**Background**

A supplier to builders of packaging lines needs a cobot palletizing cell with a conveyor. The builders set it at the end of their lines, where people now lift cartons onto pallets by hand. About 200 cells a year are wanted.

**Goals**

- Stack cartons of up to 15 kg, with footprints from 400 x 300 to 600 x 400 mm. The arm is of the 20 kg class, gripper included.
- Place at least 7 cartons a minute anywhere on a 1,200 x 800 mm pallet beside the cell, stacked to 1,600 mm above the floor.
- Take cartons that arrive lengthwise but anywhere across the conveyor, and pick them without a camera.
- Hold arm and carton through an emergency stop or a power cut. If the air fails, hold the carton long enough to set it down.
- Let one person teach positions by leading the tool by hand.

**Constraints**

- The feeding line delivers at 590 mm above the floor.
- Without the pallet, the cell stands on at most 1,400 x 3,200 mm and weighs at most 500 kg.
- A forklift with forks of 150 x 60 mm moves the main unit.
- Supply: single-phase 230 V, 16 A, and compressed air at 6 bar.
- Line builders also fit their own grippers, so the tool interface is ISO 9409-1-50-4-M6.
- Stop functions follow ISO 13849-1, category 3. The site connects its own scanner, light curtain or gate switch.
- The hall is dry, with cardboard dust.
- The maker has welding, sheet-metal, machining and assembly shops. Its suppliers offer castings, forgings, mouldings, extrusions, composites, rubber, gears, drives, pneumatics and electronics.

The designer's answer:

**What the far corner of the pallet asks**

The pallet stands about 50 mm off the base, so its far corner lies 1,385 mm from the arm's upright axis. The shoulder sits at 1,375 mm and the cup lips hang 443 mm under the wrist axis. At the top of the stack the wrist is 1,600 + 443 - 1,375 = 668 mm above the shoulder, and the span is √(1,385² + 668²) = 1,538 mm. Links of 830 and 805 mm give 1,635.

To lift a 250 mm carton over its neighbours, the outermost carton's centre counts. It lies at 1,170 mm, which asks √(1,170² + 918²) = 1,487 mm.

**Choices of layout**

| Choice | Taken | Rejected, and why |
|---|---|---|
| Arm | five axes | A sixth joint adds about 3.5 kg at the wrist: 3.5 x 9.81 x 1.635 = 56 N m more on the shoulder. Cartons stay level and only turn. |
| Height | fixed | The span above needs no lifting column, which would add mass and a guided axis. |
| Cabinet | under the arm | Beside the arm it would need floor of its own, while the room under the arm stays empty. |
| Conveyor | driven rollers skewed 14° | A belt needs a separate pusher to align cartons. |
| Grip | suction from above | Side jaws need gaps between stacked cartons. |

**A carton that finds its own place**

The lane is 471 mm wide. A 300 mm carton may start 171 mm from the guide rail, and the skew brings it across in 171 / tan 14° = 686 mm. A 600 mm long carton still has 741 mm to travel to the end stop once it is fully on, which leaves 55 mm for slip. With two of the thirteen rollers fewer it would have 535 mm, and could stop short of the rail. Rail, stop and photo-eye then fix the pick point.

The rollers are 50 mm in diameter at 103 mm pitch, so a 400 mm carton always has three under it. The gearmotor turns at 560°/s, which gives 0.24 m/s and about 6 s over the conveyor. A cycle has 60 / 7 = 8.6 s.

**Torque, axis by axis**

Carton and 5.4 kg gripper alone load the shoulder with 20.4 x 9.81 x 1.635 = 327 N m. With the arm's own weight the estimate is 625 N m at full reach with the tool plumb, as stacking needs it.

| Axis | Needs, N m | Gear rated / peak | Motor x ratio | Brake x ratio |
|---|---|---|---|---|
| Base | about 87 kg m² x 3.2 rad/s² = 280 | 382 / 841 | 4.3 x 160 = 688 | 960 |
| Shoulder | 625 | 382 / 841 | 688 | 960 |
| Elbow | 236 | 178 / 433 | 3.2 x 100 = 320 | 400 |
| Wrist | 20.4 kg x 3 m/s² x 0.5 m = 31 | 52 / 107 | 1.25 x 100 = 125 | 120 |
| Tool | 0.7 kg m² x 15 rad/s² = 11 | 52 / 107 | 125 | 120 |

The motor products are rated values before gear losses, so lifting at full reach takes the shoulder's motor past its rating for a short time. The wrist and tool brakes slip only at 120 N m, over their gears' peak of 107, so what a hard stop puts through these gears has to be worked out before release. One size down fails: the elbow's gear at the shoulder peaks at 433 N m, and the wrist's at the elbow at 107. So there are three joint sizes, all built alike: strain wave unit with crossed rollers, frameless motor, spring-applied brake, two encoders and a drive board.

**Links and what carries them**

The upper arm tube is weakest at its turned end, 113 mm outside and 106.3 inside. Its section modulus is 30,700 mm³, so the 835 N m estimated for a hard stop gives about 27 MPa before the dowel hole. The hole about triples that to 82 MPa, against a yield of 240 MPa; the 625 N m of daily work gives 61 MPa there, against some 95 MPa in fatigue. Each coupling is a spigot in a socket, held by radial countersunk screws under a rubber band.

The cabinet's walls are 1.5 mm sheet and aren't meant to carry the arm. Four 80 x 3 mm tubes inside it take the arm down to a 10 mm deck. At the cabinet's middle the tipping line between the levelling feet lies 0.41 m out. Base and cabinet, about 290 kg, hold 290 x 9.81 x 0.41 = 1,170 N m against the same 835. Slotted brackets anchor the base as well.

**Holding and letting go**

The 42 cups cover 284 x 304 mm, so all of them land on the smallest carton. At 42 N each they hold 1,764 N; 15 kg lifted at 10 m/s² asks 297 N. A 0.7 mm restrictor limits the leak of a cup that misses. Two ejectors use 210 l/min at 6 bar.

The air valve is bistable and keeps its state without power. Non-return flaps hold the vacuum for some seconds if the air fails. A second valve blows the carton off.

**Pieces and processes at 200 cells a year**

| Pieces | Material | Process, and what it asks |
|---|---|---|
| Joint housings, elbow | A356 | sand cast round one core, 2° draft on the housings; seats milled |
| Joint caps | ABS | injection moulded; 3 mm wall, 1.1° draft |
| Arm tubes, cones, flanges, motor cases | 6061-T6 | turned; centring seats of flanges and cases in one chucking |
| Rotor shafts | C45 | turned, two flats milled for the brake |
| Vacuum bars | 6063-T6 | extruded, sawn, tapped |
| Base, pedestal, stand | S235 | laser-cut plate and sawn tube, welded |
| Cabinet, guards | DC01 | laser-cut, folded |
| Conveyor rails | S235 | laser-cut, folded, clinch nuts |
| Roller tubes | stainless 304 | bored for pressed bearing heads |
| Drive boards | FR4 | six layers, four of heavy copper |

Gears, motors, brakes, bearings, encoders, cups, ejectors, chains, gearmotor and switchgear are bought.

**Wires inside, air outside**

A 48 V pair and a bus cable run through the hollow joints from board to board. The 10 mm air hose and 6 mm vacuum tube need 16 mm side by side, and the wrist's cable tube has a 14 mm bore. They go outside, through three holders. This limits the tool to 185° each way.

Each safety channel drops one of two drive contactors in series. These also cut the only supply of brakes and gate drivers, so a sinking arm can't feed its brakes open. A second relay takes the site's scanner, curtain or gate.

A third relay takes both channels of a hand-held enabling switch. The arm can be led, at up to 250 mm/s, only while the switch is held halfway. Let go or squeezed, it has the controller brake the arm, and 0.2 s later opens both drive contactors. A button on the tool flange has room for a single contact only, and a fault in it could keep the arm moving against the person who leads it. The switch hangs on the cabinet's back, on a 5 m lead.

**Assembly and service**

1. Weld and coat the frames. Bolt the pedestal to the base, lower the cabinet over it, and bring in the wired backplate through the door opening.
2. Build each joint on the bench: motor and gear from the front, brake, encoders and board from the rear.
3. Bolt down the foot and build the arm outward, then fit caps, gripper and hoses.
4. On the conveyor, close the chains in the open, tension the drive chain by sliding the motor, then slide the guard over the rollers.

Boards and brakes come out from under the caps. The chains are oiled through holes in their rail.

**Check against the brief**

- Carton 15 kg, arm 20 kg: missed by 0.4 kg, with 15 + 5.4 = 20.4 kg at the flange; the gripper has to lose that much. At full reach shoulder and elbow exceed their ratings but not their peaks, so the brakes close in a loaded wait.
- Carton sizes: met; 400 mm in a 471 mm lane.
- Pallet and stack: met by span, 1,538 of 1,635 mm. Clearance between arm and stack is to be tested.
- 7 a minute: to be tested. At 8 a minute to a pallet's far corner the estimate is 378 N m RMS at the shoulder and 163 at the elbow, against 382 and 178.
- Cartons anywhere across, no camera: shown by geometry only, 686 of 741 mm for the hardest carton, 600 x 300 mm. Slip is to be tested; if it takes more than the 55 mm left, a fourteenth roller is needed, and 3,068 + 103 = 3,171 mm still fits the floor.
- Holding at a stop or power cut: met at rest by brakes and valve; missed for a hard stop on the way down, which leaves the shoulder's gear 6 N m. A stop from full speed is to be tested. Air failure: to be tested.
- Hand teaching: provided, with the enabling switch in one hand and the tool in the other; guiding force to be tested.
- Feed height: met; rollers at 588 mm, feet screwed out 2 mm.
- Footprint: met, 1,220 x 3,068 mm of 1,400 x 3,200.
- Mass: 426 to 457 kg by estimate, which leaves 43 kg for larger joints; to be weighed with them.
- Forks: met, openings 230 x 73 mm for 150 x 60.
- 230 V, 16 A: met on average; 40 A x 48 V for the arm and 120 W each for logic and conveyor make 2,160 W, or 9.4 A before losses. At the arm's 60 A it's 13.6 A, so the supplies' losses have to be worked out; short peaks are to be tested. Air: the ejectors are rated at the full 6 bar supplied, so the drop in regulator, valve and hose has to be worked out.
- Tool interface: met; four M6 on a 50 mm circle, spigot 63 mm, pin 6 mm.
- Category 3: two monitored channels, for the enabling switch too, to be validated. Site safety devices: met, by an M12 socket.
- Dust: lip seals, foam seals and bands; to be tested.

The thinnest margin is a hard stop on the way down: an estimated 835 N m against the shoulder gear's 841 peak and the base bearing's 849. I took it to keep the joints small, but a gear that gives way drops arm and carton. Base and shoulder need a larger unit, whose peak and tilting moment both exceed the brake's 960 N m; the joints grow wider and heavier, and the stop must still be measured first. The unit, and the housings, shafts and couplings round it, have to be worked out. The model that follows still has the old gears, and they hold up its release. Two smaller trade-offs remain. The chain guard comes off only after the guide rail, and a 300 mm carton leaves the cups just 8 mm each side.

design.py (build123d, millimetres) builds the pieces and their assembly, and ends with product, the parts list, where each made piece names the folder of its shop programs. Its other words: bodies: what moves as one, the first standing still; joins: how the copies of a body hold; joints: a tree, each at 0 in the pose drawn; stops: copies that meet at the end of a range; couples: gears, screws, belts and cables; cables: drawn only; order: each copy with the way it comes from, and how far; show: about six seconds of the product at work; yearly: how many are made in a year; spec: the ratings, loads, sizes and flows of such a product; drives: what moves each axis; tools: tool points with their payload. Part 1 of 6:

FILE: design.py
"""Cobot palletizing cell: a five-axis 20 kg arm on its control cabinet and steel base, a vacuum gripper, and a skewed-roller conveyor."""

import functools
import math
from collections import defaultdict, namedtuple

from build123d import *


# ---- Fits and threads
SLIP = 0.06  # play of a spigot in its socket
BOND = 0.04  # play of a bonded seat
FLATS_PLAY = 0.2  # play of a rotor shaft's flats in the brake's hub
PRESS = 0.04  # a pressed piece is so much larger than its seat; the knurl of a roller's head is drawn plain
BEARING_FIT, BEARING_FLOAT = 0.02, 0.5  # m5 seat of a tail bearing, and its room to the shaft's shoulder
TUBE_BEARING_FIT = 0.01  # light press of a cable tube's thin bearing in its seat (ISO 286 M6)
STRETCH = 0.8  # of a rubber ring on its seat
LEAD_IN = 0.6  # chamfer on spigots, bores and shaft ends
G18 = 9.73  # ISO 228 G1/8
PITCH = {2: 0.4, 2.5: 0.45, 3: 0.5, 4: 0.7, 5: 0.8, 6: 1, 8: 1.25, G18: 0.907, 10: 1.5, 12: 1.75, 16: 2}
CLEAR = {2: 2.4, 2.5: 2.9, 3: 3.4, 4: 4.5, 5: 5.5, 6: 6.6, 8: 9, 10: 11, 12: 13.5}
HEAD = {2: 3.8, 2.5: 4.5, 3: 5.5, 4: 7, 5: 8.5, 6: 10, 8: 13, 10: 16, 12: 18}  # ISO 4762
KEY = {2: 1.5, 2.5: 2, 3: 2.5, 4: 3, 5: 4, 6: 5, 8: 6, 10: 8, 12: 10}
SMALL_KEY = {3: 2, 4: 2.5, 5: 3, 6: 4}  # button and countersunk heads
CLINCH = {4: (5.4, 7.9, 2), 5: (6.4, 8.7, 2), 6: (8.7, 11, 4)}  # self-clinching nuts: hole, body, height
STUD_FLANGE, STUD_FLANGE_T, STUD_L = 7.5, 1, 12  # weld stud M6, ISO 13918 PT
LUG_L, LUG_T, LUG_BARREL = 20, 1, 6  # ring terminal M6
STANDOFF_THREAD = {3: 8, 4: 10}  # length of a standoff's stud, and depth of its tapped hole
TAPPING_PILOT = 3.2  # for ST4.2
SUNK = 0.4  # a countersunk head lies so far under the face

# ---- Base
BASE_TOP, BASE_BOTTOM = 142, 22
BASE_W, BASE_REAR = 796, 900
OUTRIGGER_W, OUTRIGGER_FRONT, OUTRIGGER_BACK = 1200, -805, -640
DECK_T, SKIRT_T = 10, 8  # the front skirt is as thick as the deck
SKIRT_H = BASE_TOP - DECK_T - BASE_BOTTOM
OUTRIGGER_HOLES, OUTRIGGER_HOLE_D = [(570, -688), (510, -688), (510, -748)], 22
DECK_HOLE, SMALL_HOLE_D = (330, -755), 6  # one each side in the deck, and one in each outrigger's cap
FORK_Y, FORK_W, FORK_H, FORK_T = (260, -290), 230, 73, 4
END_CAP_L, END_CAP_H, END_CAP_Y, END_CAP_Z = 115, 60, -722, 58
PAD, PAD_T, PAD_Z = 110, 20, 50  # seats of the levelling feet
SPANNER_W, SPANNER_H = (160, 100), PAD_Z - BASE_BOTTOM  # a spanner reaches the feet through windows in the outrigger's back and the rear skirt
ANCHOR_X, ANCHOR_W, ANCHOR_H, ANCHOR_L, ANCHOR_T = 302, 112, 85, 66, 6
ANCHOR_SCREW_X, ANCHOR_SCREW_Z = 30, 50
ANCHOR_SLIDE = 10  # slots under the washers let a bracket stay on the floor when the base is levelled

# ---- Cabinet
CAB_W, CAB_FRONT, CAB_REAR, CAB_TOP, CAB_T = 390, -368, 836, 1139, 1.5
CAB_H = CAB_TOP - BASE_TOP
SLOPE_Y, SLOPE_Z = 584, 872  # where the slope leaves the roof, and where it meets the back
SLOPE = math.degrees(math.atan2(CAB_TOP - SLOPE_Z, CAB_REAR - SLOPE_Y))
DOOR_W, DOOR_H, DOOR_Y, DOOR_Z, DOOR_GAP, DOOR_DEEP = 510, 900, -58, 640, 3, 14
HINGE_Y, HINGE_PITCH, HINGE_H, HINGE_LEAF, HINGE_T = DOOR_Y + (DOOR_W + DOOR_GAP) / 2, 386, 44, 22, 6
HINGE_SCREW_Y, HINGE_SCREW_Z = 15, 13
LOCK_Y, LOCK_PITCH, LOCK_D, LOCK_FLAT, LOCK_L, LOCK_CAM = -271, 490, 19, 16, 16, 40
PULL_Y, PULL_W, PULL_H = -243, 30, 94
VENT_Y, VENT_Z, VENT, FAN, FAN_HOLES, FAN_DEEP = 372, 1046, 150, 120, 105, 38
SWITCH_Y, SWITCH_Z, SWITCH_PLATE, SWITCH_PLATE_T, SWITCH_DISC, SWITCH_OUT = 535, 1047, 64, 8, 55, 42  # rotary main switch, standing at off
SWITCH_SCREWS, SWITCH_SUNK, SWITCH_HOLE, SWITCH_SHAFT, SWITCH_BODY, SWITCH_DEEP = 48, 2.5, 12, 8, 58, 50
STOP_HOLE = 22.3  # IEC 60947-5-1
RATING_W, RATING_H, RATING_T, RATING_Z = 165, 110, 0.8, 940
GAUGE_HOLE, GAUGE_X, GAUGE_Z = 31, 29, (812, 756)  # the vacuum switch's cut-out and three knock-outs like it
GLAND_X, GLAND_Z, GLAND_HOLE = -156, (234, 298, 362), 20.5  # one gland and two knock-outs
REGULATOR_OUT, REGULATOR_Z, REGULATOR_SCREWS = 44, 675, [(-14, 40), (14, 40)]
AIR_INLET = (45, 400)  # where the air tube enters the front
ROOF_GLANDS = [(70, 330), (-40, 400)]  # arm cable and hoses
MAINS_INLET, MAINS_FLANGE, MAINS_SCREWS, MAINS_HOLE = (-100, 240), 75, 60, 50  # IEC 60309 inlet in the back
EARTH_STUD, DOOR_STUD = (100, 240), (200, -380)  # inside the back, and inside the door from its middle
SCREEN_W, SCREEN_H, SCREEN_RIM = 258, 198, 16  # touch screen's cut-out in the slope
PANEL_Y, STOP_X, RESET_X, MODE_X = 150, -110, 0, 110  # stop button, reset button and key switch on the slope, under the screen
SAFETY_SOCKETS, SAFETY_HOLE = [(40, 400), (100, 400)], 16.2  # M12 sockets in the back, for the safeguard and for an outside stop button
ENABLE_HOLDER, ENABLE_GLAND = (0, 720), (-40, 480)  # in the back: the holder of the enabling switch, and its lead's gland
ENABLE_D, ENABLE_OUT, ENABLE_PEG, ENABLE_PEG_D, ENABLE_SCREWS = 34, 28, 70, 20, (-22, 40)  # the coiled lead hangs on a peg over the switch
ENABLE_GRIP, ENABLE_NECK, ENABLE_FORK = 29, 8, 12  # the grip's diameter, the neck's length, and the fork's reach beyond the switch's middle
ANGLE, ANGLE_T, ANGLE_L, ANGLE_Y, ANGLE_HOLE = 25, 3, 1140, 234, 14.5  # floor angles
ANGLE_SCREWS = (-150, 10, 170)  # they go down into the deck, within reach of the door

# ---- Pedestal and electrics inside the cabinet
POST, POST_WALL, POST_X, POST_Y = 80, 3, 115, (-270, 250)
SOLE_L, SOLE_W, SOLE_SHIFT, SOLE_SCREWS = 330, 150, 25, [(x, y) for x in (-50, 50) for y in (-45, 45)]
HEAD_T, HEAD_W = 15, 300
BEAM_Z = CAB_TOP - CAB_T - HEAD_T - POST / 2
POST_L = BEAM_Z - POST / 2 - BASE_TOP - DECK_T
BACKPLATE_W, BACKPLATE_H, BACKPLATE_T, BACKPLATE_Y, BACKPLATE_Z = 416, 790, 2, -15, 640  # it passes the door and the near posts
BACKPLATE_SCREW_X, BACKPLATE_SCREW_Z = 190, 380
BEARER_L, BEARER_W, BEARER_T = 570, 30, 8  # two flat bars behind the far posts bear it
UNITS = {  # width, height, depth, and the middle on the backplate
    "Drive supply": (278, 178, 64, -65, 250),
    "Braking resistor": (60, 165, 30, 160, 250),
    "Controller": (240, 150, 70, -85, 50),
    "Air valve": (118, 40, 27, 140, 50),
    "Blow-off valve": (90, 40, 45, 140, -24),
}
UNIT_FOOT, UNIT_FOOT_T = 12, 2  # their mounting flanges, above and below
DIN_L, DIN_Z = 400, (-120, -280)  # EN 60715 rail 35 x 7.5
DIN_UNITS = {  # width, height, depth, rail, and each copy's place along it
    "Main breaker": (36, 82, 70, 0, -160),
    "Contactor": (45, 78, 86, 0, -100),
    "Safety relay": (22.5, 100, 115, 0, -45),
    "Guard relay": (22.5, 100, 115, 0, -20),
    "Enabling relay": (22.5, 100, 115, 0, 55),
    "Logic supply": (40, 125, 113, 0, 20),
    "Input and output module": (100, 90, 60, 0, 120),
    "Arm terminals": (80, 56, 50, 1, -135),
    "Drive contactor": (55, 114, 130, 1, -5, -62),
    "Arm breaker": (18, 82, 70, 1, 35),
    "Fuse terminals": (16, 72, 56, 1, 55),
    "Terminal row": (112, 48, 42, 1, 120),
}

PLATE_W, PLATE_FRONT, PLATE_REAR, PLATE_T = 240, -286, 130, 12
JUNCTION_W, JUNCTION_L, JUNCTION_H, JUNCTION_Y, JUNCTION_T = 200, 158, 52, -201, 2
JUNCTION_PILLAR_X, JUNCTION_SOCKET_Y, JUNCTION_SOCKET_Z = 60, 18, 1175
EARTH_BAR_Y, EARTH_BAR_Z, EARTH_BAR_SCREWS = -242, 1172, 40  # two screws beside the socket
EARTH_BAR = (52, 10, 8)  # they hold this bar inside
FOOT_D, FOOT_T, FOOT_H, FOOT_PCD, FOOT_N = 240, 18, 89, 210, 8
FOOT_PIN, FOOT_PIN_L, FOOT_PIN_DEEP = 8, 40, 13  # two dowels locate the foot on the head plate
FOOT_PIN_PLAY, FOOT_PIN_SLIDE = 0.03, 2  # one in a round hole, one in a slot that points at it and takes up weld shrinkage and heat
FOOT_EARTH, PLATE_EARTHS = (0, FOOT_PCD / 2), [(0, -258), (100, 110)]  # earth screws: on the foot, under the junction cover and behind the foot
UPPER_ARM, FOREARM = 830, 805
ELBOW_SIDE, ELBOW_LONG, ELBOW_KNEE = 190, 225, 115  # the elbow's ports from its middle, and the end of its knuckle
UPPER_TUBE, UPPER_WALL, FORE_TUBE, FORE_WALL = 114.3, 4, 100, 3
UPPER_END, FORE_END, FORE_BORE = 113, 99, 95  # the tubes' ends are turned for their seats
TUBE_SEAT, BOND_LINE = 14, 0.1  # a tube ends so far from its cone's shoulder; play for the adhesive
LINK_PIN, LINK_PIN_L, LINK_PIN_AT = 6, 12, 12  # a cross dowel, so far from the mouth, clocks and locks each bonded seat
CONES = {"shoulder": (8, 40, 126, 66), "upper": (10, 45, 130, 90), "fore": (10, 58, 112, 80)}  # collar, end of the taper, sleeve diameter, length
WRIST_COLLAR, WRIST_PLUG, WRIST_BORE = 10, 40, 86
HOLDER_AT, UPPER_HOLDER_AT, HOLDER_RISE, SLEEVE_D = (335, 675), 615, 50, 24  # along forearm and upper arm
STRAP_W, STRAP_T = 16, 0.8
SWING, LEAN, DROP = -2.5, 14, 20  # first axis; upper arm from upright; forearm below level

# ---- Joints: large (base, shoulder), medium (elbow), small (both wrist axes).
# z runs from the output seam toward the cap, and +x toward the side port.
JOINT_SIZES = dict(
    name=("Large", "Medium", "Small"),
    neck=(180, 150, 94),  # diameter of the output end and of the side port
    lobe=(94, 82, 54),  # radius of the lobe opposite the port
    lobe_x=(36, 36, 22),
    step=(46, 38, 25),  # where the lobe begins
    port_z=(135, 112, 90),
    port_l=(112, 105, 86),
    rim_high=(238, 210, 143),  # the cap's seam: level over the port, falling to the lobe's tip
    rim_low=(174, 162, 104),
    knee=(20, 16, 10),
    top=(286, 272, 188),
    crown=(30, 26, 13),
    disc=(85, 0, 0),  # raised disc on the cap
    wall=(6, 5, 4.5),
    spigot=(164, 136, 84),  # coupling
    spigot_l=(26, 22, 16),
    spigot_bore=(132, 110, 64),
    band=(19, 16, 13),
    band_t=(1.5, 1.5, 1),
    radial=((6, 20, 10), (5, 16, 10), (4, 12, 8)),  # thread, length, count
    web=(10, 9, 6),  # of the output flange
    gear_d=(170, 142, 90),  # hollow strain wave unit of size 40, 32 or 20
    gear_body=(140, 115, 72),
    gear_front=(4, 4, 3),
    gear_flange=(16, 14, 11),
    gear_seat=(30, 25, 19),
    gear_rear=(70, 58, 44),
    gear_pcd=(158, 132, 83),
    gear_screws=((6, 30, 12), (5, 25, 12), (3, 18, 12)),
    out_d=(118, 97, 58),
    out_pcd=(88, 72, 44),
    out_screws=((8, 20, 16), (6, 16, 16), (4, 12, 12)),
    in_shaft=(55, 44, 26),
    in_bore=(46, 36, 21),
    in_d=(64, 54, 34),
    in_end=(78, 66, 50),
    in_pcd=(55, 45, 27.5),
    in_screws=((4, 12, 6), (4, 12, 6), (3, 8, 6)),  # their tips stay inside the input flange, clear of the gear's case
    case_t=(6, 5, 4),  # motor case
    case_d=(146, 121, 77),
    case_rear_d=(124, 110, 76),
    shelf=(58, 49, 37),  # end of the ring that the gear's screws enter
    stator_d=(115, 100, 70),  # frameless motor
    stator_bore=(87, 75, 52),
    stack_z=(92, 80, 61),
    stack=(25, 25, 18),
    winding=(6.5, 6, 5),
    rotor_bore=(72, 62, 42),
    bearing=((70, 90, 10), (60, 78, 10), (40, 52, 7)),  # 6814, 6812, 6808
    bearing_z=(132, 120, 90),
    brake_d=(116, 116, 70),
    brake_l=(28, 26, 16),
    brake_pilot=(94, 80, 52),  # the motor case's spigot in the brake
    brake_pcd=(102, 88, 60),
    brake_screws=((4, 35, 3), (4, 35, 3), (3, 25, 3)),
    hub=((78, 6), (68, 6), (46, 1)),  # the brake hub's diameter, and its length behind the brake
    flats=(66, 56, 36.5),  # across the two flats by which the shaft drives that hub
    ring=((82, 5), (82, 5), (48, 4)),  # rotor encoder
    out_ring=(50, 50, 28),  # output encoder
    collar=((5, 8), (5, 8), (4, 6)),  # wall and length of an encoder ring's collar
    reader=((12, 24, 12, 3), (12, 24, 12, 3), (8, 16, 9, 2)),  # depth, width, height, thread and peg
    carrier=((121, 5), (121, 5), (75, 5)),
    tube=((32, 3), (32, 3), (18, 2)),  # cable tube
    tube_bearing=((30, 37, 4), (30, 37, 4), (17, 23, 4)),  # 6706, 6703
    zero_z=(40, 33.5, 31),  # mastering hole under the side port
    pillar_pcd=(100, 100, 62),
    pillar_m=(4, 4, 3),
    pillars=((25, 25, 30), (25, 25, 30), (15, 20, 20)),  # under the carrier, the board and the cap
    board=((124, 24), (124, 24), (74, 14)),  # diameter and cable hole
    lead=(6, 6, 3.5),  # motor lead's diameter
    wire=(4.5, 4.5, 2.5),  # 48 V wires of 6 and 1.5 mm2
    signal=(2.5, 2.5, 1.8),  # brake and encoder leads
    lanes=((3.6, 3), (3.6, 3), (1.5, 2.8)),  # where the wires lie in the cable tube
    plug_pcd=(70, 70, 39),  # of the board's power and bus plugs
    motor_pcd=(92, 92, 56),
    signal_pcd=(104, 104, 59),
    plug_h=(16, 16, 10),
    wire_pcd=(140, 133, 80.6),  # the wires pass the board's edge here
)
JointSize = namedtuple("JointSize", JOINT_SIZES)
LARGE, MEDIUM, SMALL = (JointSize(*column) for column in zip(*JOINT_SIZES.values()))
SEAM = 0.5  # gap at a turning seam
CAP_WALL, CAP_DRAFT, DISC_H = 3, 1.1, 5
CAP_SEAL, CAP_TAPE, SEAL_LIP = 1.4, 2, 0.3  # foam tape as squeezed and as sold; the seam seal's lip is bent so far
CAST_DRAFT = 2  # the pattern maker's fillets in the castings' inside corners aren't drawn
BOARD_T = 1.6
READER_ANGLES = (150, 205)  # rotor, output
COLLAR_ANGLES = (180, 160)  # of the encoder rings' set screws: a key reaches them over the low side of the rim
BRAKE_ANGLE, PORT_PLUG_ANGLE, BUS_D = 223, 40, 2.6
WRIST_PLUG_PCD = 104  # the large board's fused outlet for the wrist
MOTOR_PEG, MOTOR_PEG_D = (5.62, 8.18), 1.8  # the large motor plug's peg (Molex Mega-Fit)
AIR_GAP = 0.3  # of a read head; the brake's spigot, the carrier's skirt and the head's peg hold it within 0.12
PILOT_H, SKIRT_LAP = 2, 4  # the motor case enters the brake, and the brake the carrier
ZERO_HOLE = (4, 5)  # takes the pin of a gauge that sits in the coupling's countersinks and sets the axis to zero
SINK_L, SINK_H, SINK_T, SINK_W = 75, 50, 8, 50  # an aluminium angle leads the heat of each large board into the casting
SINK_X, SINK_GAP, SINK_SCREW_Y = -100, 4, 15  # its back, and its top under the board, where the motor plug's pins pass over it
LEDGE_T, LEDGE_SEAT, LEDGE_RIM = 8, 2, 2  # it stands on a milled seat, on a ledge in the lobe
GAP_PAD_L, GAP_PAD_W, GAP_PAD_T = 16, 44, 4.5  # on its tip, under the six transistors and both shunts

# ---- Tool flange (ISO 9409-1-50-4-M6) and gripper; z runs down from the last seam
TOOL_L, TOOL_SPIGOT, TOOL_FACE, TOOL_PCD, TOOL_RECESS = 28, 63, 34, 50, 31.5
TOOL_FIT = 0.03  # the middle of the spigot's h8 and of the adapter's H8
TOOL_SEAT, TOOL_ROOM, TOOL_ROOM_D, TOOL_BOARD_D, TOOL_BOARD_PCD = 18, 25, 40, 58, 48
TOOL_SOCKET_Z, TOOL_SOCKET_L, TOOL_PADS_Y = 22, 8, 15  # M8 socket for tools
TOOL_PORT_THREAD, TOOL_PORT_PITCH = 8, 1  # M8 x 1, as on the socket (IEC 61076-2-104)
TOOL_WIRE = 1.4  # the tool board's 48 V wires, AWG 24 as its JST PH plug takes them
TOOL_SOCKET_ANGLE = 90
ADAPTER_D, ADAPTER_END, POST_FLANGE_T, POST_PCD = 86, 42, 10, 74
GRIP_POST, GRIP_POST_WALL, BRIDGE_Z = 40, 3, 228
BRIDGE_L, BRIDGE_W, BRIDGE_T, BRIDGE_SCREW_Y = 230, 100, 8, 36
BAR_W, BAR_H, BAR_L, BAR_X, BAR_WALL, BAR_FLOOR = 130, 58, 320, 78, 2.2, 5
BAR_SLOT_X, BAR_SCREW_X, BAR_SCREW_Z = 25, 58, 22
INLET_T, EXHAUST_T, BAR_PORT_X, EJECTOR_D = 16, 8, 21, 16
CORD, GROOVE_D, GROOVE_W, GROOVE_AT = 1.5, 13.6, 2, 2  # an O-ring 13.5 x 1.5 round each end of an ejector is squeezed 20% in its seat
EJECTOR_PLAY = 1.5  # end play, for the bar's sawn length and for heat
GASKET_T, GASKET_GAP = 1, 0.8  # as cut and as squeezed
LINK_TURN = -30  # of the fittings that the link tube joins
TAP_TUBE, BLOW_TUBE, UNION_WALL = 4, 6, 3  # a tube from each bar, and one on from their Y union: they sense the vacuum and blow the carton off
SUPPLY_TUBE, AIR_BRANCH = 8, Vector(10, -205, 520)  # the supply forks to both valves inside the cabinet
SLEEVE_END, COUPLING, SPLICE = Vector(-180, -1064, 1858), Vector(105, -1074, 1864), Vector(44, -1090, 1678)  # where the hoses hang
CUP_D, CUP_H, CUP_PITCH, CUP_ROWS, CUP_COLUMNS = 40, 59, 44, 7, 3
RESTRICTOR = 0.7  # a cup that misses the carton leaks little

# ---- Conveyor
CONV_W, CONV_FRONT, CONV_REAR = 576, -2164, -735
CONV_L = CONV_REAR - CONV_FRONT
RAIL_Z, RAIL_H, RAIL_FLANGE, RAIL_LIP, RAIL_T = 498, 113, 30, 16, 3
RAIL_SCREW_X = CONV_W / 2 - 20
ROLLER_D, ROLLER_WALL, ROLLER_N, ROLLER_Z, FIRST_ROLLER, SKEW = 50, 1.5, 13, 563, -905, 14
CHAIN_PITCH, CHAIN_ROLLER, CHAIN_INSIDE, CHAIN_W, CHAIN_H, TEETH = 9.525, 6.35, 5.72, 11, 8.2, 17  # ISO 606 06B-1
CHAIN_SPAN, DRIVE_SPAN = 10.5 * CHAIN_PITCH, 15.25 * CHAIN_PITCH  # roller to roller, roller to gearmotor
SPROCKET_R = CHAIN_PITCH / 2 / math.sin(math.pi / TEETH)
ROLLER_PITCH = CHAIN_SPAN / math.cos(math.radians(SKEW))
SPROCKET_STEP = CHAIN_SPAN * math.tan(math.radians(SKEW))
SEAT_WALL, HEAD_PLUG = 1.25, 16  # a roller tube is bored for its heads
AXLE_D, AXLE_L = 15, (CONV_W - 2 * RAIL_T) / math.cos(math.radians(SKEW))
AXLE_SHIFT = 1.6  # the slanting threads start off the axle's middle and keep their wall
TUBE_FROM, TUBE_TO, SPROCKET_AT = 14, 528, 538  # along the axle
SHORT_D, SHORT_AXLE_D, SHORT_Y, SHORT_X, SHORT_END = 32, 12, -2144, -97, 8
SHORT_Z, SHORT_L = ROLLER_Z + (ROLLER_D - SHORT_D) / 2, CONV_W / 2 - RAIL_T - SHORT_X
BRACKET_W, BRACKET_FOOT, BRACKET_SCREW_X, BRACKET_SCREW_Y = 36, 32, 19, 9
BRACKET_TOP = 10  # over the short roller's axle, and so 6 under the cartons
GUARD_X, GUARD_T, GUARD_H, GUARD_SCREW_Y, GUARD_SCREW_PITCH = 213, 2, 111, -2136, 265
ENTRY_BAR_W, ENTRY_BAR_H = 50, 20  # a channel, folded from the rails' sheet
OIL_HOLE_D, OIL_HOLE_Z = 8, 594  # in the chain rail, level with each chain's upper run
END_STOP_W, END_STOP_H, END_STOP_T, EYE_X, EYE_SCREWS = 92, 39, 2, -116, 64
STOP_BAR_X, STOP_BAR_Y, STOP_BAR_W, STOP_BAR_T = 271, -810, 30, 6  # inside the end stop, screwed to the rails' tops
LEG, LEG_WALL, LEG_X, LEG_Y, LEG_Z, BRACE_Z = 40, 2, RAIL_SCREW_X, (-918, -1976), 58, 116
LEG_PLATE_L, LEG_PLATE_T, LEG_SCREW_Y, LEG_PLUG_T = 100, 4, 37, 12
LEG_L = RAIL_Z - LEG_PLATE_T - LEG_Z
STAND_FOOT_D, STAND_SOLE_T = 75, 6  # rubber soles take a carton's blow on the end stop without sliding
BOX_X, BOX_Y, BOX_DEEP, BOX_W, BOX_H, BOX_T = -282, -1100, 190, 180, 273, 1.5
BOX_SCREW_Y, BOX_SCREW_Z, BOX_FLANGE = 78, 98, 22
HANGER_W, HANGER_T, BOX_STUD = 25, 8, (0, -105)  # the box hangs on two bars from rail to rail; earth studs in its back and its lid
BOX_RAIL_L, BOX_RAIL_Y = 132, -45  # EN 60715 rail in the box's back
FRAME_STUD_Z, RAIL_EARTH_Y = 466, -1280  # studs behind the box and on a leg, and a screw under each rail, earth the frame
BOX_UNITS = {"Box terminals": (74, 48, 42, -12), "Run relay": (16, 78, 62, 38)}  # width, height, depth, place along it
LEAD_PLUG = (-270, -1340, 410)
SPEED_Z, SELECTOR_Z = 72, -48  # on the lid, from its middle
DRIVEN = 6  # the gearmotor's chain runs round this roller and the next
MOTOR_DROP = math.sqrt(DRIVE_SPAN**2 - (CHAIN_SPAN / 2) ** 2)
MOTOR, MOTOR_PCD, MOTOR_SHAFT, MOTOR_PLATE_T, MOTOR_FACE = 90, 104, 15, 5, -30  # its face from the chain's plane
MOTOR_OFFSET, MOTOR_HEAD, MOTOR_BOSS = 18, 75, 34  # gear head 5GU: the shaft stands above the middle of its four through holes
MOTOR_PLATE_W, MOTOR_EAR, MOTOR_PLATE_LOW, MOTOR_SLIDE = 260, 40, -90, 8  # the gearmotor slides to tension its chain
NUT_BAR_L, NUT_BAR_W, NUT_BAR_T = 90, 15, 6  # its screws are turned from the motor's side, into two bars that slide with it
COVER_W, COVER_DEEP, COVER_LOW, COVER_HIGH, COVER_GAP, COVER_SCREW = 170, 46, -86, 55, 2, (100, 45)

X, Y, Z = Vector(1, 0, 0), Vector(0, 1, 0), Vector(0, 0, 1)
UP = (Align.CENTER, Align.CENTER, Align.MIN)
CUT = Mode.SUBTRACT


# ---- Sketches and features that many pieces share


def outline(points, plane=Plane.XY):
    """A closed polygon; a third number rounds that corner."""
    with BuildSketch(plane) as sketch:
        with BuildLine():
            Polyline(*[p[:2] for p in points], close=True)
        make_face()
        for x, y, radius in (p for p in points if len(p) > 2):
            fillet(sketch.vertices().sort_by_distance((x, y, 0))[0], radius)
    return sketch.sketch


def rectangle(x0, x1, y0, y1, radius=0):
    return [(x, y, radius) if radius else (x, y) for x, y in ((x0, y0), (x1, y0), (x1, y1), (x0, y1))]


def folded(points, t, plane, radius=0):
    """The section of a folded sheet. Its metal lies t to the left of the points; the inside radius is t unless given."""
    path, radius = [Vector(p) for p in points], radius or t
    ways = [(b - a).normalized() for a, b in zip(path, path[1:])]
    near, far = [], []
    for p, a, b in zip(path, ways[:1] + ways, ways + ways[-1:]):
        q = p + (Z.cross(a) + Z.cross(b)) * (t / (1 + a.dot(b)))
        turn = a.cross(b).Z
        radii = [(), ()] if abs(turn) < 1e-6 else [(radius + t,), (radius,)][:: 1 if turn > 0 else -1]
        near.append((p.X, p.Y, *radii[0]))
        far.append((q.X, q.Y, *radii[1]))
    return outline(near + far[::-1], plane)


def half_section(points):
    """(diameter, z) corners of a turned piece; a third number chamfers that corner."""
    corners = [Vector(p[0] / 2, p[1]) for p in points]
    section = []
    for k, (p, corner) in enumerate(zip(points, corners)):
        neighbours = corners[k - 1], corners[(k + 1) % len(corners)]
        section += [corner + (n - corner).normalized() * p[2] for n in neighbours] if len(p) > 2 else [corner]
    return [(p.X, p.Y) for p in section]


def spin(points, mode=Mode.ADD):
    revolve(outline(half_section(points), Plane.XZ), Axis.Z, mode=mode)


def ring(inner, outer, z0, z1, edge=0):
    """The corners of a plain ring, for spin."""
    return [(d, z, edge) if edge and d else (d, z) for d, z in ((inner, z0), (outer, z0), (outer, z1), (inner, z1))]


def block(x0, x1, y0, y1, z0, z1, radius=0, mode=Mode.ADD):
    extrude(outline(rectangle(x0, x1, y0, y1, radius), Plane.XY.offset(z0)), z1 - z0, dir=Z, mode=mode)


def rods(spots, way, d, length, mode=Mode.ADD):
    with Locations(*[Plane(spot, z_dir=way).location for spot in spots]):
        Cylinder(d / 2, length, align=UP, mode=mode)


def hexagon(across, z0, z1, mode=Mode.ADD):
    with BuildSketch(Plane.XY.offset(z0)) as sketch:
        RegularPolygon(across / 2, 6, major_radius=False)
    extrude(sketch.sketch, z1 - z0, dir=Z, mode=mode)


def polar(d, angle, z=0):
    return Vector(d / 2, 0, z).rotate(Axis.Z, angle)


def circle_of(d, count, z=0, start=0):
    return [polar(d, start + k * 360 / count, z) for k in range(count)]


# A drilled hole: thread, its depth and its pitch if it is tapped, sink the diameter of its countersink.
Bore = namedtuple("Bore", "at way d depth thread thread_depth sink pitch", defaults=(0, 0, 0, 0))


def clearance(spots, way, m, depth, sunk=False):
    return [Bore(Vector(p), Vector(way), CLEAR[m], depth, sink=round(2.24 * m + 2 * SUNK, 1) * sunk) for p in spots]


def clinched(spots, way, m, depth):
    return [Bore(Vector(p), Vector(way), CLINCH[m][0], depth) for p in spots]


def tapped(spots, way, m, depth, blind=False, pitch=0):
    pitch = pitch or PITCH[m]
    return [Bore(Vector(p), Vector(way), round((m - pitch) * 20) / 20, depth + 3 * pitch * blind, m, depth, pitch=pitch) for p in spots]


def drill(bores):
    alike = defaultdict(list)
    for bore in bores:
        alike[bore[2:]].append(Plane(bore.at, z_dir=bore.way).location)
    for (d, depth, thread, thread_depth, sink, _), places in alike.items():
        with Locations(*places):
            if depth > thread_depth:
                Cylinder(d / 2, depth, align=UP, mode=CUT)
            if thread:
                Cylinder(thread / 2, thread_depth, align=UP, mode=CUT)
            if sink:
                Cone(sink / 2, d / 4, sink / 2 - d / 4, align=UP, mode=CUT)


def threads(bores):
    return [{"male": False, "d": b.thread, "pitch": b.pitch, "from": b.at, "to": b.at + b.way * b.thread_depth} for b in bores if b.thread]


def male(d, pitch, z0, z1):
    return [{"male": True, "d": d, "pitch": pitch, "from": [0, 0, z0], "to": [0, 0, z1]}]


def female(d, pitch, z0, z1):
    return [{"male": False, "d": d, "pitch": pitch, "from": [0, 0, z0], "to": [0, 0, z1]}]


def turned(points, bores=()):
    with BuildPart() as piece:
        spin(points)
        drill(bores)
    return piece.part


def flat(points, t, bores=()):
    with BuildPart() as piece:
        extrude(outline(points), t, dir=Z)
        drill(bores)
    return piece.part


def square_tube(side, wall, length, bores=()):
    with BuildPart() as tube:
        block(-side / 2, side / 2, -side / 2, side / 2, 0, length, 2 * wall)
        block(wall - side / 2, side / 2 - wall, wall - side / 2, side / 2 - wall, 0, length, wall, CUT)
        drill(bores)
    return tube.part


def tray(w, h, deep, t):
    """Adds a sheet w x h on z = 0 with four flanges folded up."""
    extrude(folded([(-w / 2, deep), (-w / 2, 0), (w / 2, 0), (w / 2, deep)], t, Plane.XZ), h / 2 - 2 * t, both=True)
    extrude(folded([(-h / 2, deep), (-h / 2, 0), (h / 2, 0), (h / 2, deep)], t, Plane.YZ), w / 2 - 2 * t, both=True)


# ---- Joints: made pieces


def egg(j, z, less=0):
    """The housing's section: the barrel and the lobe, joined by flats."""
    barrel, lobe = j.neck / 2 + 1 - less, j.lobe - less
    lean = (lobe - barrel) / j.lobe_x
    a = barrel * lean, barrel * math.sqrt(1 - lean**2)
    b = lobe * lean - j.lobe_x, lobe * math.sqrt(1 - lean**2)
    with BuildSketch(Plane.XY.offset(z)) as sketch:
        with BuildLine():
            ThreePointArc((a[0], -a[1]), (barrel, 0), a)
            Line(a, b)
            ThreePointArc(b, (-j.lobe_x - lobe, 0), (b[0], -b[1]))
            Line((b[0], -b[1]), (a[0], -a[1]))
        make_face()
    return sketch.sketch


def rim_slope(j):
    return (j.rim_high - j.rim_low) / (j.knee + j.lobe_x + j.lobe)


def beside_rim(j, side, lift=0, mode=CUT):
    """Cuts away what lies over (side 1) or under (side -1) the cap's seam."""
    far, high = j.top, j.rim_high + lift
    seam = [(j.knee - far, high - far * rim_slope(j)), (j.knee, high), (far, high), (far, high + side * far), (j.knee - far, high + side * far)]
    extrude(outline(seam, Plane.XZ), far, both=True, mode=mode)


def radial_spots(j, d, z):
    return [(p, -Vector(p.X, p.Y).normalized()) for p in circle_of(d, j.radial[2], z, 180 / j.radial[2])]


def socket_bores(j, mouth=Location()):
    """The screw holes of a coupling's socket; its mouth lies on z = 0 and looks up."""
    plane, wall = Plane(mouth), (j.neck - j.spigot) / 2
    spots = radial_spots(j, j.neck - 2 * j.band_t, -j.band / 2)
    return [clearance([plane.from_local_coords(p)], plane.from_local_coords(way) - plane.origin, j.radial[0], wall, sunk=True)[0] for p, way in spots]


def spigot_bores(j, blind=False):
    return [tapped([p], way, j.radial[0], (j.spigot - j.spigot_bore) / 2 + (not blind), blind)[0] for p, way in radial_spots(j, j.spigot, -j.band / 2)]


def socket(j, mouth):
    """Cuts a coupling's socket, the seat of its band and its screw holes."""
    bore = turned([(0, 0), (j.spigot + 2 * LEAD_IN, 0), (j.spigot, -LEAD_IN), (j.spigot, -j.spigot_l), (0, -j.spigot_l)])
    seat = turned(ring(j.neck - 2 * j.band_t, j.neck + 1, -j.band, 0))
    add([mouth * bore, mouth * seat], mode=CUT)
    drill(socket_bores(j, mouth))


def throat(j):
    return j.spigot - 10


def port(j):
    return Plane((j.port_l, 0, j.port_z), -Z, X).location


def gear_bores(j):
    m, length, count = j.gear_screws
    seat = j.gear_seat + j.case_t
    return tapped(circle_of(j.gear_pcd, count, seat, 180 / count), Z, m, length - seat + j.gear_flange + 1.5, blind=True)


@functools.cache
def housing_skin(j, stock=0):
    with BuildPart() as skin:
        extrude(egg(j, j.step), j.top - j.step)
        rise = j.neck * math.tan(math.radians(CAST_DRAFT))
        extrude(outline([(-j.neck, 0), (j.neck, 0), (j.neck, j.step + rise), (0, j.step), (-j.neck, j.step + rise)], Plane.YZ), j.neck, both=True, mode=CUT)
        rods([(0, 0, SEAM - stock)], Z, j.neck, j.shelf)
        rods([(0, 0, j.port_z)], X, j.neck, j.port_l + stock)
        beside_rim(j, 1, stock)
    return skin.part


def ledge_z(j):
    return stack_levels(j)[3] - SINK_GAP - SINK_H


def ledge_bores(j):
    """Only the joints with a large board have the ledge."""
    return [] if j is SMALL else tapped([(SINK_X + SINK_T / 2, side * SINK_SCREW_Y, ledge_z(j)) for side in (-1, 1)], -Z, 4, LEDGE_T)


@functools.cache
def housing_room(j, stock=0):
    with BuildPart() as room:
        extrude(egg(j, j.step + j.wall + 3, j.wall), j.top)
        rods([(0, 0, j.port_z)], X, j.neck - 2 * j.wall - 1, j.port_l - j.spigot_l - 6)
        rods([(0, 0, 0)], Z, j.neck - 2, j.shelf, CUT)
        rods([(0, 0, j.port_z)], X, throat(j), j.port_l)
        if j is not SMALL:
            top, front, half = ledge_z(j), SINK_X + SINK_T + LEDGE_RIM, SINK_W / 2 + LEDGE_RIM
            block(-j.neck, front, -half, half, top - LEDGE_T, top - LEDGE_SEAT, 3, CUT)
            block(SINK_X - LEDGE_RIM, front, -half, half, top - LEDGE_SEAT, top + stock, 3, CUT)
    return room.part


def zero_bore(j):
    return Bore(Vector(j.neck / 2 + (1 if j.zero_z > j.step else 0), 0, j.zero_z), -X, *ZERO_HOLE)


def housing(j):
    seat, bore = j.gear_seat + j.case_t, j.gear_d + SLIP
    with BuildPart() as casting:
        add(housing_skin(j))
        add(housing_room(j), mode=CUT)
        spin([(0, SEAM), (bore + 2 * LEAD_IN, SEAM), (bore, SEAM + LEAD_IN), (bore, seat), (j.case_d + 0.6, seat), (j.case_d + 0.6, j.shelf + 1), (0, j.shelf + 1)], CUT)
        socket(j, port(j))
        drill(gear_bores(j) + ledge_bores(j) + [zero_bore(j)])
    return casting.part


def stack_levels(j):
    """Where the motor case ends, the brake ends, and the carrier, the board and the cap's bosses lie."""
    case_end = j.bearing_z + j.bearing[2] + 3
    brake_end = case_end + j.brake_l
    carrier = brake_end + j.pillars[0]
    board = carrier + j.carrier[1] + j.pillars[1]
    return case_end, brake_end, carrier, board, board + BOARD_T + j.pillars[2]


@functools.cache
def cap_dome(j, less=0):
    """The cap's outside, or with less its inside, before the seam is cut."""
    low = j.rim_low - 10
    lean = lambda z: (z - j.rim_low) * math.tan(math.radians(CAP_DRAFT))
    with BuildPart() as dome:
        loft([egg(j, z, less + lean(z)) for z in (low, j.top - less)], ruled=True)
        fillet(dome.edges().group_by(Axis.Z)[-1], j.crown - less)
        if j.disc:
            with Locations((-j.lobe_x / 4, 0, j.top - less - 1)):
                Cone(j.disc / 2 - less, j.disc / 2 - less - 1.5, DISC_H + 1, align=UP)
    return dome.part


def cap_bosses(j, wall):
    """The three wells for the cap's screws, or with wall the bosses round them."""
    floor, d = stack_levels(j)[4] + CAP_WALL - wall, HEAD[j.pillar_m] + 2.6 + 1.4 * wall
    high = j.top + DISC_H + 1 - floor
    with BuildPart() as bosses:
        with Locations(*circle_of(j.pillar_pcd, 3, floor)):
            Cone(d / 2, d / 2 + high * math.tan(math.radians(1.5)), high, align=UP)
        if not wall:
            rods(circle_of(j.pillar_pcd, 3, floor - CAP_WALL), Z, CLEAR[j.pillar_m], CAP_WALL)
    return bosses.part


@functools.cache
def cap_room(j):
    with BuildPart() as room:
        add(cap_dome(j, CAP_WALL))
        add(cap_bosses(j, CAP_WALL), mode=CUT)
    return room.part


def cap(j):
    with BuildPart() as shell:
        add(cap_dome(j))
        add(cap_room(j), mode=CUT)
        add(cap_bosses(j, 0), mode=CUT)
        beside_rim(j, -1, CAP_SEAL)
    return shell.part


def cap_seal(j):
    with BuildPart() as tape:
        extrude(egg(j, j.rim_low - 5, 0.8), j.top)
        extrude(egg(j, j.rim_low - 5, CAP_WALL + 0.8), j.top, mode=CUT)
        beside_rim(j, -1)
        beside_rim(j, 1, CAP_TAPE)
    return tape.part


def band(j):
    return turned(ring(j.neck - 2 * j.band_t - STRETCH, j.neck, -j.band, 0))


def output_flange_profile(j):
    outer, collar, hole, pilot = j.spigot - SLIP, j.gear_flange - j.gear_screws[0] - 1.5, j.tube[0] - 2, j.gear_front - 1
    return [(hole, 0, 0.3), (j.out_d + SLIP, 0), (j.out_d + SLIP, pilot, 0.4), (j.gear_body + 2, pilot), (j.gear_body + 2, collar, 0.4), (outer, collar, LEAD_IN),
            (outer, -j.spigot_l, LEAD_IN), (j.spigot_bore, -j.spigot_l, LEAD_IN), (j.spigot_bore, -j.web - 6), (j.spigot_bore - 12, -j.web), (hole, -j.web, 0.4)]


def output_flange_bores(j):
    return clearance(circle_of(j.out_pcd, j.out_screws[2], -j.web), Z, j.out_screws[0], j.web) + spigot_bores(j, blind=True)


def output_flange(j):
    return turned(output_flange_profile(j), output_flange_bores(j))


def motor_case_profile(j):
    end, seat, stator = stack_levels(j)[0], j.gear_seat + j.case_t, j.stator_d + BOND
    shoulder, lip, pilot = j.stack_z + j.stack, j.bearing[1] - 4, j.brake_pilot - BOND
    return [(j.gear_body + SLIP, j.gear_seat, LEAD_IN), (j.gear_d - 0.6, j.gear_seat, 0.4), (j.gear_d - 0.6, seat, LEAD_IN), (j.case_d, seat), (j.case_d, j.gear_rear + 5), (j.case_rear_d, j.gear_rear + 9),
            (j.case_rear_d, end, LEAD_IN), (pilot, end), (pilot, end + PILOT_H, 0.4), (lip, end + PILOT_H, 0.4), (lip, end - 3), (j.bearing[1] + BOND, end - 3), (j.bearing[1] + BOND, j.bearing_z, 0.4),
            (j.stator_d - 4, j.bearing_z), (j.stator_d - 4, shoulder), (stator, shoulder), (stator, j.gear_rear + 1, 0.4), (j.gear_body + SLIP, j.gear_rear + 1)]


def lead_z(j):
    return j.bearing_z - j.lead / 2 - 1.5


def lead_slot(j):
    """The motor's lead lies back in this slot while the case passes the housing's bore. Gives its outline and its floor."""
    width, inner, outer = j.lead + 3, j.stator_d / 2 - 2, j.case_rear_d / 2 + 2
    with BuildSketch() as slot:
        SlotCenterPoint((-(inner + outer) / 2, 0), (-outer, 0), width)
    return slot.sketch, lead_z(j) - j.lead / 2 - 1


def motor_case_bores(j):
    end, count = stack_levels(j)[0], j.gear_screws[2]
    return clearance(circle_of(j.gear_pcd, count, j.gear_seat, 180 / count), Z, j.gear_screws[0], j.case_t) + tapped(circle_of(j.brake_pcd, 3, end, 30), -Z, j.brake_screws[0], end - j.bearing_z)


def motor_case(j):
    slot, floor = lead_slot(j)
    with BuildPart() as case:
        spin(motor_case_profile(j))
        extrude(Pos(0, 0, floor) * slot, j.bearing_z, dir=Z, mode=CUT)
        drill(motor_case_bores(j))
    return case.part


def shaft_web(j):
    return j.in_end + j.in_screws[0] + 1


def tail_levels(j):
    """Where the brake's hub begins and ends, and where the rotor shaft ends."""
    case_end, brake_end = stack_levels(j)[:2]
    return case_end + 1, brake_end + j.hub[1], brake_end + j.hub[1] + j.collar[1] + j.ring[1]


def rotor_shaft_profile(j):
    front, tail, end = j.in_end - 3, j.bearing[0] - 2 - BOND, tail_levels(j)[2]
    rotor, collar, bore = j.rotor_bore - BOND, j.rotor_bore + 4, j.in_pcd + HEAD[j.in_screws[0]] + 1
    seat, shoulder = j.bearing[0] + BEARING_FIT, j.bearing_z - BEARING_FLOAT
    return [(j.in_d + SLIP, front, 0.4), (collar, front, LEAD_IN), (collar, j.stack_z), (rotor, j.stack_z), (rotor, shoulder, 0.3), (seat, shoulder),
            (seat, j.bearing_z + j.bearing[2] + 1, LEAD_IN), (tail, j.bearing_z + j.bearing[2] + 1), (tail, end, 0.4), (bore, end, 0.4), (bore, shaft_web(j)),
            (j.in_bore, shaft_web(j)), (j.in_bore, j.in_end), (j.in_d + SLIP, j.in_end)]


def rotor_shaft_bores(j):
    return clearance(circle_of(j.in_pcd, j.in_screws[2], j.in_end), Z, j.in_screws[0], shaft_web(j) - j.in_end)


def rotor_shaft(j):
    start, _, end = tail_levels(j)
    with BuildPart() as shaft:
        spin(rotor_shaft_profile(j))
        for side in (-1, 1):
            block(side * (j.flats - FLATS_PLAY) / 2, side * j.flats, -j.flats, j.flats, start, end, mode=CUT)
        drill(rotor_shaft_bores(j))
    return shaft.part


def out_ring_z(j):
    return stack_levels(j)[2] + j.carrier[1] + 4


def tube_bearing_z(j):
    return stack_levels(j)[2] + j.carrier[1] - j.tube_bearing[2]


def cable_tube_profile(j):
    """Pressed into the output flange up to its shoulder; its tail runs in the carrier's bearing and bears the output encoder's ring."""
    (d, wall), shoulder, end = j.tube, tube_bearing_z(j), out_ring_z(j) + j.ring[1] + j.collar[1]
    seat, journal = d - 2 + PRESS, j.tube_bearing[0] - BEARING_FIT
    return [(d - 2 * wall, -j.web), (seat, -j.web, 0.3), (seat, 0), (d, 0), (d, shoulder - BEARING_FLOAT), (journal, shoulder - BEARING_FLOAT), (journal, end, 0.3), (d - 2 * wall, end)]


def cable_tube(j):
    return turned(cable_tube_profile(j))


def reader_place(j, k):
    """The rotor's read head hangs under the carrier (k 0); the output's stands on it (k 1)."""
    d = (j.ring[0], j.out_ring)[k] + 2 * AIR_GAP + j.reader[0]
    return Plane(polar(d, READER_ANGLES[k], k * j.carrier[1]), polar(2, READER_ANGLES[k]), Z if k else -Z).location


def reader_spots(j):
    return [Vector(0, side * j.reader[1] / 3, 0) for side in (-1, 1)]


def carrier_profile(j):
    """A cup: its skirt is centred on the brake, and its floor holds the cable tube's bearing."""
    (d, t), low = j.carrier, -j.pillars[0] - SKIRT_LAP
    seat, width = j.tube_bearing[1] - TUBE_BEARING_FIT, j.tube_bearing[2]
    return [(seat - 2, 0), (j.brake_d + BOND, 0), (j.brake_d + BOND, low, LEAD_IN), (d, low, 0.4), (d, t, 0.4), (seat, t, 0.3), (seat, t - width), (seat - 2, t - width)]


def carrier_peg_bores(j):
    return [Bore(Vector(p.X, p.Y, j.carrier[1]), -Z, j.reader[3], j.carrier[1]) for k in (0, 1) for p in [reader_place(j, k).position]]


def carrier_bores(j):
    spots, (d, t), high = [(reader_place(j, k) * Pos(p)).position for k in (0, 1) for p in reader_spots(j)], j.carrier, j.reader[2]
    window = Bore(polar(d, READER_ANGLES[0], -high / 2 - 1), -polar(2, READER_ANGLES[0]), high, (d - j.brake_d) / 2 + 1)  # for the lower head's lead and plug
    return clearance(circle_of(j.pillar_pcd, 3, t), -Z, j.pillar_m, t) + clearance([(p.X, p.Y, t) for p in spots], -Z, j.reader[3], t) + carrier_peg_bores(j) + [window]


def encoder_carrier(j):
    return turned(carrier_profile(j), carrier_bores(j))


def drive_board(j):
    with BuildPart() as board:
        spin(ring(j.board[1], j.board[0], 0, BOARD_T))
        rods(circle_of(j.pillar_pcd, 3), Z, {3: 3.2, 4: 4.3}[j.pillar_m], BOARD_T, CUT)
        if j is LARGE:
            rods([(-j.motor_pcd / 2 - MOTOR_PEG[0], -MOTOR_PEG[1], 0)], Z, MOTOR_PEG_D, BOARD_T, CUT)
    return board.part


def heat_bridge_place(j):
    return Plane((SINK_X, 0, ledge_z(j) + SINK_H), X, Y).location


def heat_bridge_bores():
    return clearance([(SINK_T / 2, 0, side * SINK_SCREW_Y) for side in (-1, 1)], Y, 4, SINK_H)


def make_heat_bridge():
    """Its long leg lies under the board; its short leg stands on the ledge, on thermal paste."""
    with BuildPart() as angle:
        extrude(outline([(0, 0), (SINK_L, 0), (SINK_L, SINK_T), (SINK_T, SINK_T), (SINK_T, SINK_H), (0, SINK_H)]), SINK_W / 2, both=True)
        drill(heat_bridge_bores())
    return angle.part


# ---- Joints: bought units


def reducer_case(j):
    count, inner = j.gear_screws[2], j.in_shaft + 0.8
    section = [(j.out_d + 0.8, j.gear_front), (j.gear_body, j.gear_front, LEAD_IN), (j.gear_body, j.gear_flange), (j.gear_d, j.gear_flange, 0.4), (j.gear_d, j.gear_seat, 0.4),
               (j.gear_body, j.gear_seat), (j.gear_body, j.gear_rear, LEAD_IN), (inner, j.gear_rear), (inner, j.gear_seat - 2), (j.out_d + 0.8, j.gear_seat - 2)]
    return turned(section, clearance(circle_of(j.gear_pcd, count, j.gear_flange, 180 / count), Z, j.gear_screws[0], j.gear_seat - j.gear_flange))


def reducer_output_bores(j):
    m, length, count = j.out_screws
    return tapped(circle_of(j.out_pcd, count), Z, m, length - j.web + 2)


def reducer_output(j):
    return turned(ring(j.in_shaft + 0.8, j.out_d, 0, j.gear_seat - 2.3, LEAD_IN), reducer_output_bores(j))


def reducer_input_bores(j):
    m, _, count = j.in_screws
    return tapped(circle_of(j.in_pcd, count, j.in_end), -Z, m, j.in_end - j.gear_rear)


def reducer_input(j):
    section = [(j.in_bore, 1), (j.in_shaft, 1), (j.in_shaft, j.gear_rear + 0.4), (j.in_d, j.gear_rear + 0.4), (j.in_d, j.in_end, LEAD_IN), (j.in_bore, j.in_end)]
    return turned(section, reducer_input_bores(j))

def stator(j):
    coil = (j.stator_d - j.stator_bore) / 2 - 4
    with BuildPart() as stack:
        spin(ring(j.stator_bore, j.stator_d, j.stack_z, j.stack_z + j.stack, 0.4))
        with Locations((0, 0, j.stack_z - j.winding)), PolarLocations(j.stator_bore / 2 + 0.6 + coil / 2, 18):
            Box(coil, j.stator_bore * 0.15, j.stack + 2 * j.winding, align=UP)
    return stack.part


def rotor(j):
    return turned(ring(j.rotor_bore, j.stator_bore - 1.2, j.stack_z, j.stack_z + j.stack, 0.4))


def bearing_ring(size, z, outer):
    bore, d, width = size
    middle = (bore + d) / 2
    return turned(ring(*((middle + 0.1, d) if outer else (bore, middle - 0.1)), z, z + width, 0.3))


def brake_bores(j):
    return tapped(circle_of(j.pillar_pcd, 3, stack_levels(j)[1]), -Z, j.pillar_m, STANDOFF_THREAD[j.pillar_m] + 1.5)


def brake_body(j):
    start, end = stack_levels(j)[:2]
    bore, room, recess = j.hub[0] + 1, j.brake_pcd - 8, start + PILOT_H + 0.3
    section = [(bore, recess), (j.brake_pilot, recess), (j.brake_pilot, start, 0.3), (j.brake_d, start, LEAD_IN), (j.brake_d, end, LEAD_IN), (bore, end),
               (bore, start + 8.2), (room, start + 8.2), (room, start + 4.8), (bore, start + 4.8)]
    return turned(section, brake_bores(j) + clearance(circle_of(j.brake_pcd, 3, start, 30), Z, j.brake_screws[0], j.brake_l))


def brake_disc(j):
    """Its hub has a bore with two flats, and lies between the ends of the shaft's flats and the encoder ring."""
    start, end, _ = tail_levels(j)
    hub, disc = j.hub[0], j.brake_pcd - 9
    with BuildPart() as rotor_disc:
        spin([(0, start), (hub, start), (hub, start + 4), (disc, start + 4), (disc, start + 7), (hub, start + 7), (hub, end), (0, end)])
        with BuildSketch(Plane.XY.offset(start)):
            Circle(j.bearing[0] / 2 - 1)
            Rectangle(j.flats, hub, mode=Mode.INTERSECT)
        extrude(amount=end - start, mode=CUT)
    return rotor_disc.part


def collar_bores(j, k):
    """The thread for the set screw of the rotor's encoder ring (k 0) or the output's (k 1)."""
    bore, z = ((j.bearing[0] - 2, tail_levels(j)[1]), (j.tube_bearing[0], out_ring_z(j) + j.ring[1]))[k]
    return tapped([polar(bore + 2 * j.collar[0], COLLAR_ANGLES[k], z + j.collar[1] / 2)], -polar(2, COLLAR_ANGLES[k]), j.pillar_m, j.collar[0] + 1.5)


def rotor_encoder_ring(j):
    (_, start, end), bore = tail_levels(j), j.bearing[0] - 2
    collar, track = bore + 2 * j.collar[0], end - j.ring[1]
    return turned([(bore, start, 0.3), (collar, start, 0.3), (collar, track), (j.ring[0], track, 0.3), (j.ring[0], end, 0.3), (bore, end, 0.3)], collar_bores(j, 0))


def output_encoder_ring(j):
    """Its nose lies on the inner ring of the cable tube's bearing."""
    bore, track, nose = j.tube_bearing[0], out_ring_z(j), tube_bearing_z(j) + j.tube_bearing[2]
    collar, top = bore + 2 * j.collar[0], track + j.ring[1]
    return turned([(bore, nose, 0.3), (bore + 2.4, nose), (bore + 2.4, track), (j.out_ring, track, 0.3), (j.out_ring, top, 0.3), (collar, top), (collar, top + j.collar[1], 0.3), (bore, top + j.collar[1], 0.3)], collar_bores(j, 1))


def reader_bores(j):
    return tapped(reader_spots(j), Z, j.reader[3], 6)


def reader(j):
    deep, wide, high, peg = j.reader
    with BuildPart() as head:
        block(-deep / 2, deep / 2, -wide / 2, wide / 2, 0, high, 1)
        spin([(0, -peg), (peg - 0.02, -peg, 0.3), (peg - 0.02, 0), (0, 0)])
        drill(reader_bores(j))
    return head.part


def seam_seal(j):
    lip = j.gear_d + 2 * SEAL_LIP
    return turned([(j.spigot - STRETCH, 1), (j.spigot + 2, 1), (j.spigot + 2, 3), (lip, 1.8), (lip, 2.6), (j.spigot + 2, 5), (j.spigot - STRETCH, 5)])


def make_gap_pad():
    return flat(rectangle(-GAP_PAD_L, 0, -GAP_PAD_W / 2, GAP_PAD_W / 2), GAP_PAD_T)


# ---- Links


def foot_profile():
    j, seat = LARGE, LARGE.neck - 2 * LARGE.band_t
    return [(throat(j), 0, LEAD_IN), (FOOT_D, 0, LEAD_IN), (FOOT_D, FOOT_T, 1.5), (j.neck + 4, FOOT_T), (j.neck, FOOT_T + 2), (j.neck, FOOT_H - j.band), (seat, FOOT_H - j.band), (seat, FOOT_H, 0.3),
            (j.spigot, FOOT_H, LEAD_IN), (j.spigot, FOOT_H - j.spigot_l), (throat(j), FOOT_H - j.spigot_l)]


def foot_spots(z=0):
    return circle_of(FOOT_PCD, FOOT_N, z, 180 / FOOT_N)


def foot_pin_bores(depth, play=0):
    return [Bore(p, Z, FOOT_PIN + play, depth) for p in circle_of(FOOT_PCD, 2)]


def foot_pin_hole():
    return foot_pin_bores(FOOT_PIN_DEEP, FOOT_PIN_PLAY)[:1]


def foot_pin_slot(less=0):
    with BuildSketch() as slot:
        with Locations((-FOOT_PCD / 2, 0)):
            SlotCenterToCenter(FOOT_PIN_SLIDE, FOOT_PIN + FOOT_PIN_PLAY - less)
    return slot.sketch


def foot_bores():
    return clearance(foot_spots(), Z, 12, FOOT_T) + socket_bores(LARGE, Pos(0, 0, FOOT_H)) + foot_pin_hole() + tapped([(*FOOT_EARTH, FOOT_T)], -Z, 6, FOOT_T)


def make_foot():
    with BuildPart() as foot:
        spin(foot_profile())
        extrude(foot_pin_slot(), FOOT_PIN_DEEP, dir=Z, mode=CUT)
        drill(foot_bores())
    return foot.part


def cone_profile(j, end, kind):
    collar, taper, sleeve, length = CONES[kind]
    spigot, seat = j.spigot - SLIP, end + BOND_LINE
    bore = min(end - 9, j.spigot_bore - 6)
    return [(j.spigot_bore, 0.3 - j.spigot_l, LEAD_IN), (spigot, 0.3 - j.spigot_l, LEAD_IN), (spigot, 0), (j.neck, 0, 0.3), (j.neck, collar), (sleeve, taper), (sleeve, length, 2),
            (seat, length, LEAD_IN), (seat, TUBE_SEAT), (bore, TUBE_SEAT), (bore, TUBE_SEAT - 4), (j.spigot_bore, -2)]


def link_pin_bore(side, outer, inner, z):
    return Bore(Vector(side * outer / 2, 0, z), -X * side, LINK_PIN, (outer - inner) / 2 + 0.5)


def cone_pin_bore(kind):
    sleeve, length = CONES[kind][2:]
    return link_pin_bore(*((1, sleeve, FORE_END) if kind == "fore" else (-1, sleeve, UPPER_END)), length - LINK_PIN_AT)


def make_shoulder_cone():
    return turned(cone_profile(LARGE, UPPER_END, "shoulder"), spigot_bores(LARGE) + [cone_pin_bore("shoulder")])


def make_upper_cone():
    return turned(cone_profile(MEDIUM, UPPER_END, "upper"), spigot_bores(MEDIUM) + [cone_pin_bore("upper")])


def make_forearm_cone():
    return turned(cone_profile(MEDIUM, FORE_END, "fore"), spigot_bores(MEDIUM) + [cone_pin_bore("fore")])


def wrist_adapter_profile():
    j, plug, end = SMALL, FORE_BORE - BOND_LINE, WRIST_COLLAR + WRIST_PLUG
    return [(j.spigot_bore, 0.3 - j.spigot_l, LEAD_IN), (j.spigot - SLIP, 0.3 - j.spigot_l, LEAD_IN), (j.spigot - SLIP, 0), (j.neck, 0), (FORE_TUBE, WRIST_COLLAR - 4), (FORE_TUBE, WRIST_COLLAR),
            (plug, WRIST_COLLAR), (plug, end, LEAD_IN), (WRIST_BORE, end, LEAD_IN), (WRIST_BORE, WRIST_COLLAR + 4), (j.spigot_bore, 3)]


def wrist_pin_bore():
    return link_pin_bore(1, FORE_BORE - BOND_LINE, WRIST_BORE, WRIST_COLLAR + LINK_PIN_AT)


def make_wrist_adapter():
    return turned(wrist_adapter_profile(), spigot_bores(SMALL) + [wrist_pin_bore()])


UPPER_TUBE_L = UPPER_ARM - LARGE.port_l - MEDIUM.port_l - 2 * TUBE_SEAT
FORE_TUBE_L = FOREARM - ELBOW_LONG - TUBE_SEAT - SMALL.port_l - WRIST_COLLAR
LAP = {kind: cone[3] - TUBE_SEAT for kind, cone in CONES.items()}  # how far a tube lies in its cone


def upper_tube_profile():
    bore, low, high = UPPER_TUBE - 2 * UPPER_WALL, LAP["shoulder"] + 0.5, UPPER_TUBE_L - LAP["upper"] - 0.5
    return [(bore, 0), (UPPER_END, 0, 0.4), (UPPER_END, low), (UPPER_TUBE, low), (UPPER_TUBE, high), (UPPER_END, high), (UPPER_END, UPPER_TUBE_L, 0.4), (bore, UPPER_TUBE_L)]


def upper_tube_bores():
    return [link_pin_bore(-1, UPPER_END, UPPER_TUBE - 2 * UPPER_WALL, z) for z in (LAP["shoulder"] - LINK_PIN_AT, UPPER_TUBE_L - LAP["upper"] + LINK_PIN_AT)]


def make_upper_arm_tube():
    return turned(upper_tube_profile(), upper_tube_bores())


def fore_tube_profile():
    bore, low, high = FORE_TUBE - 2 * FORE_WALL, LAP["fore"] + 0.5, FORE_TUBE_L - WRIST_PLUG - 0.5
    return [(bore, 0), (FORE_END, 0, 0.4), (FORE_END, low), (FORE_TUBE, low), (FORE_TUBE, FORE_TUBE_L), (FORE_BORE, FORE_TUBE_L, 0.4), (FORE_BORE, high), (bore, high)]


def fore_tube_bores():
    return [link_pin_bore(1, FORE_END, FORE_TUBE - 2 * FORE_WALL, LAP["fore"] - LINK_PIN_AT), link_pin_bore(1, FORE_TUBE, FORE_BORE, FORE_TUBE_L - LINK_PIN_AT)]


def make_forearm_tube():
    return turned(fore_tube_profile(), fore_tube_bores())


ELBOW_MOUTHS = Plane((ELBOW_SIDE, 0, 0), -Z, X).location, Pos(0, 0, ELBOW_LONG)


@functools.cache
def elbow_form(less, side, long):
    """The knuckle and its two barrels, less smaller all round."""
    r = MEDIUM.neck / 2 - less
    with BuildPart() as form:
        knuckle = [(0, -r - 1.5), (r + 1.5, -r - 1.5, r - 8), (r + 1.5, ELBOW_KNEE), (r, ELBOW_KNEE + 3), (r, long), (0, long)]
        revolve(outline(knuckle, Plane.XZ), Axis.Z)
        with BuildSketch(Plane.YZ):
            Circle(r)
        extrude(amount=side)
    return form.part


@functools.cache
def elbow_room():
    j = MEDIUM
    with BuildPart() as room:
        add(elbow_form(j.wall, ELBOW_SIDE - j.spigot_l - 6, ELBOW_LONG - j.spigot_l - 6))
        rods([(ELBOW_SIDE, 0, 0)], -X, throat(j), 2 * j.spigot_l)
        rods([(0, 0, ELBOW_LONG)], -Z, throat(j), 2 * j.spigot_l)
    return room.part


def make_elbow():
    with BuildPart() as casting:
        add(elbow_form(0, ELBOW_SIDE, ELBOW_LONG))
        add(elbow_room(), mode=CUT)
        for mouth in ELBOW_MOUTHS:
            socket(MEDIUM, mouth)
    return casting.part


def junction_pillar_spots(z):
    return [Vector(side * JUNCTION_PILLAR_X, JUNCTION_Y, z) for side in (-1, 1)]
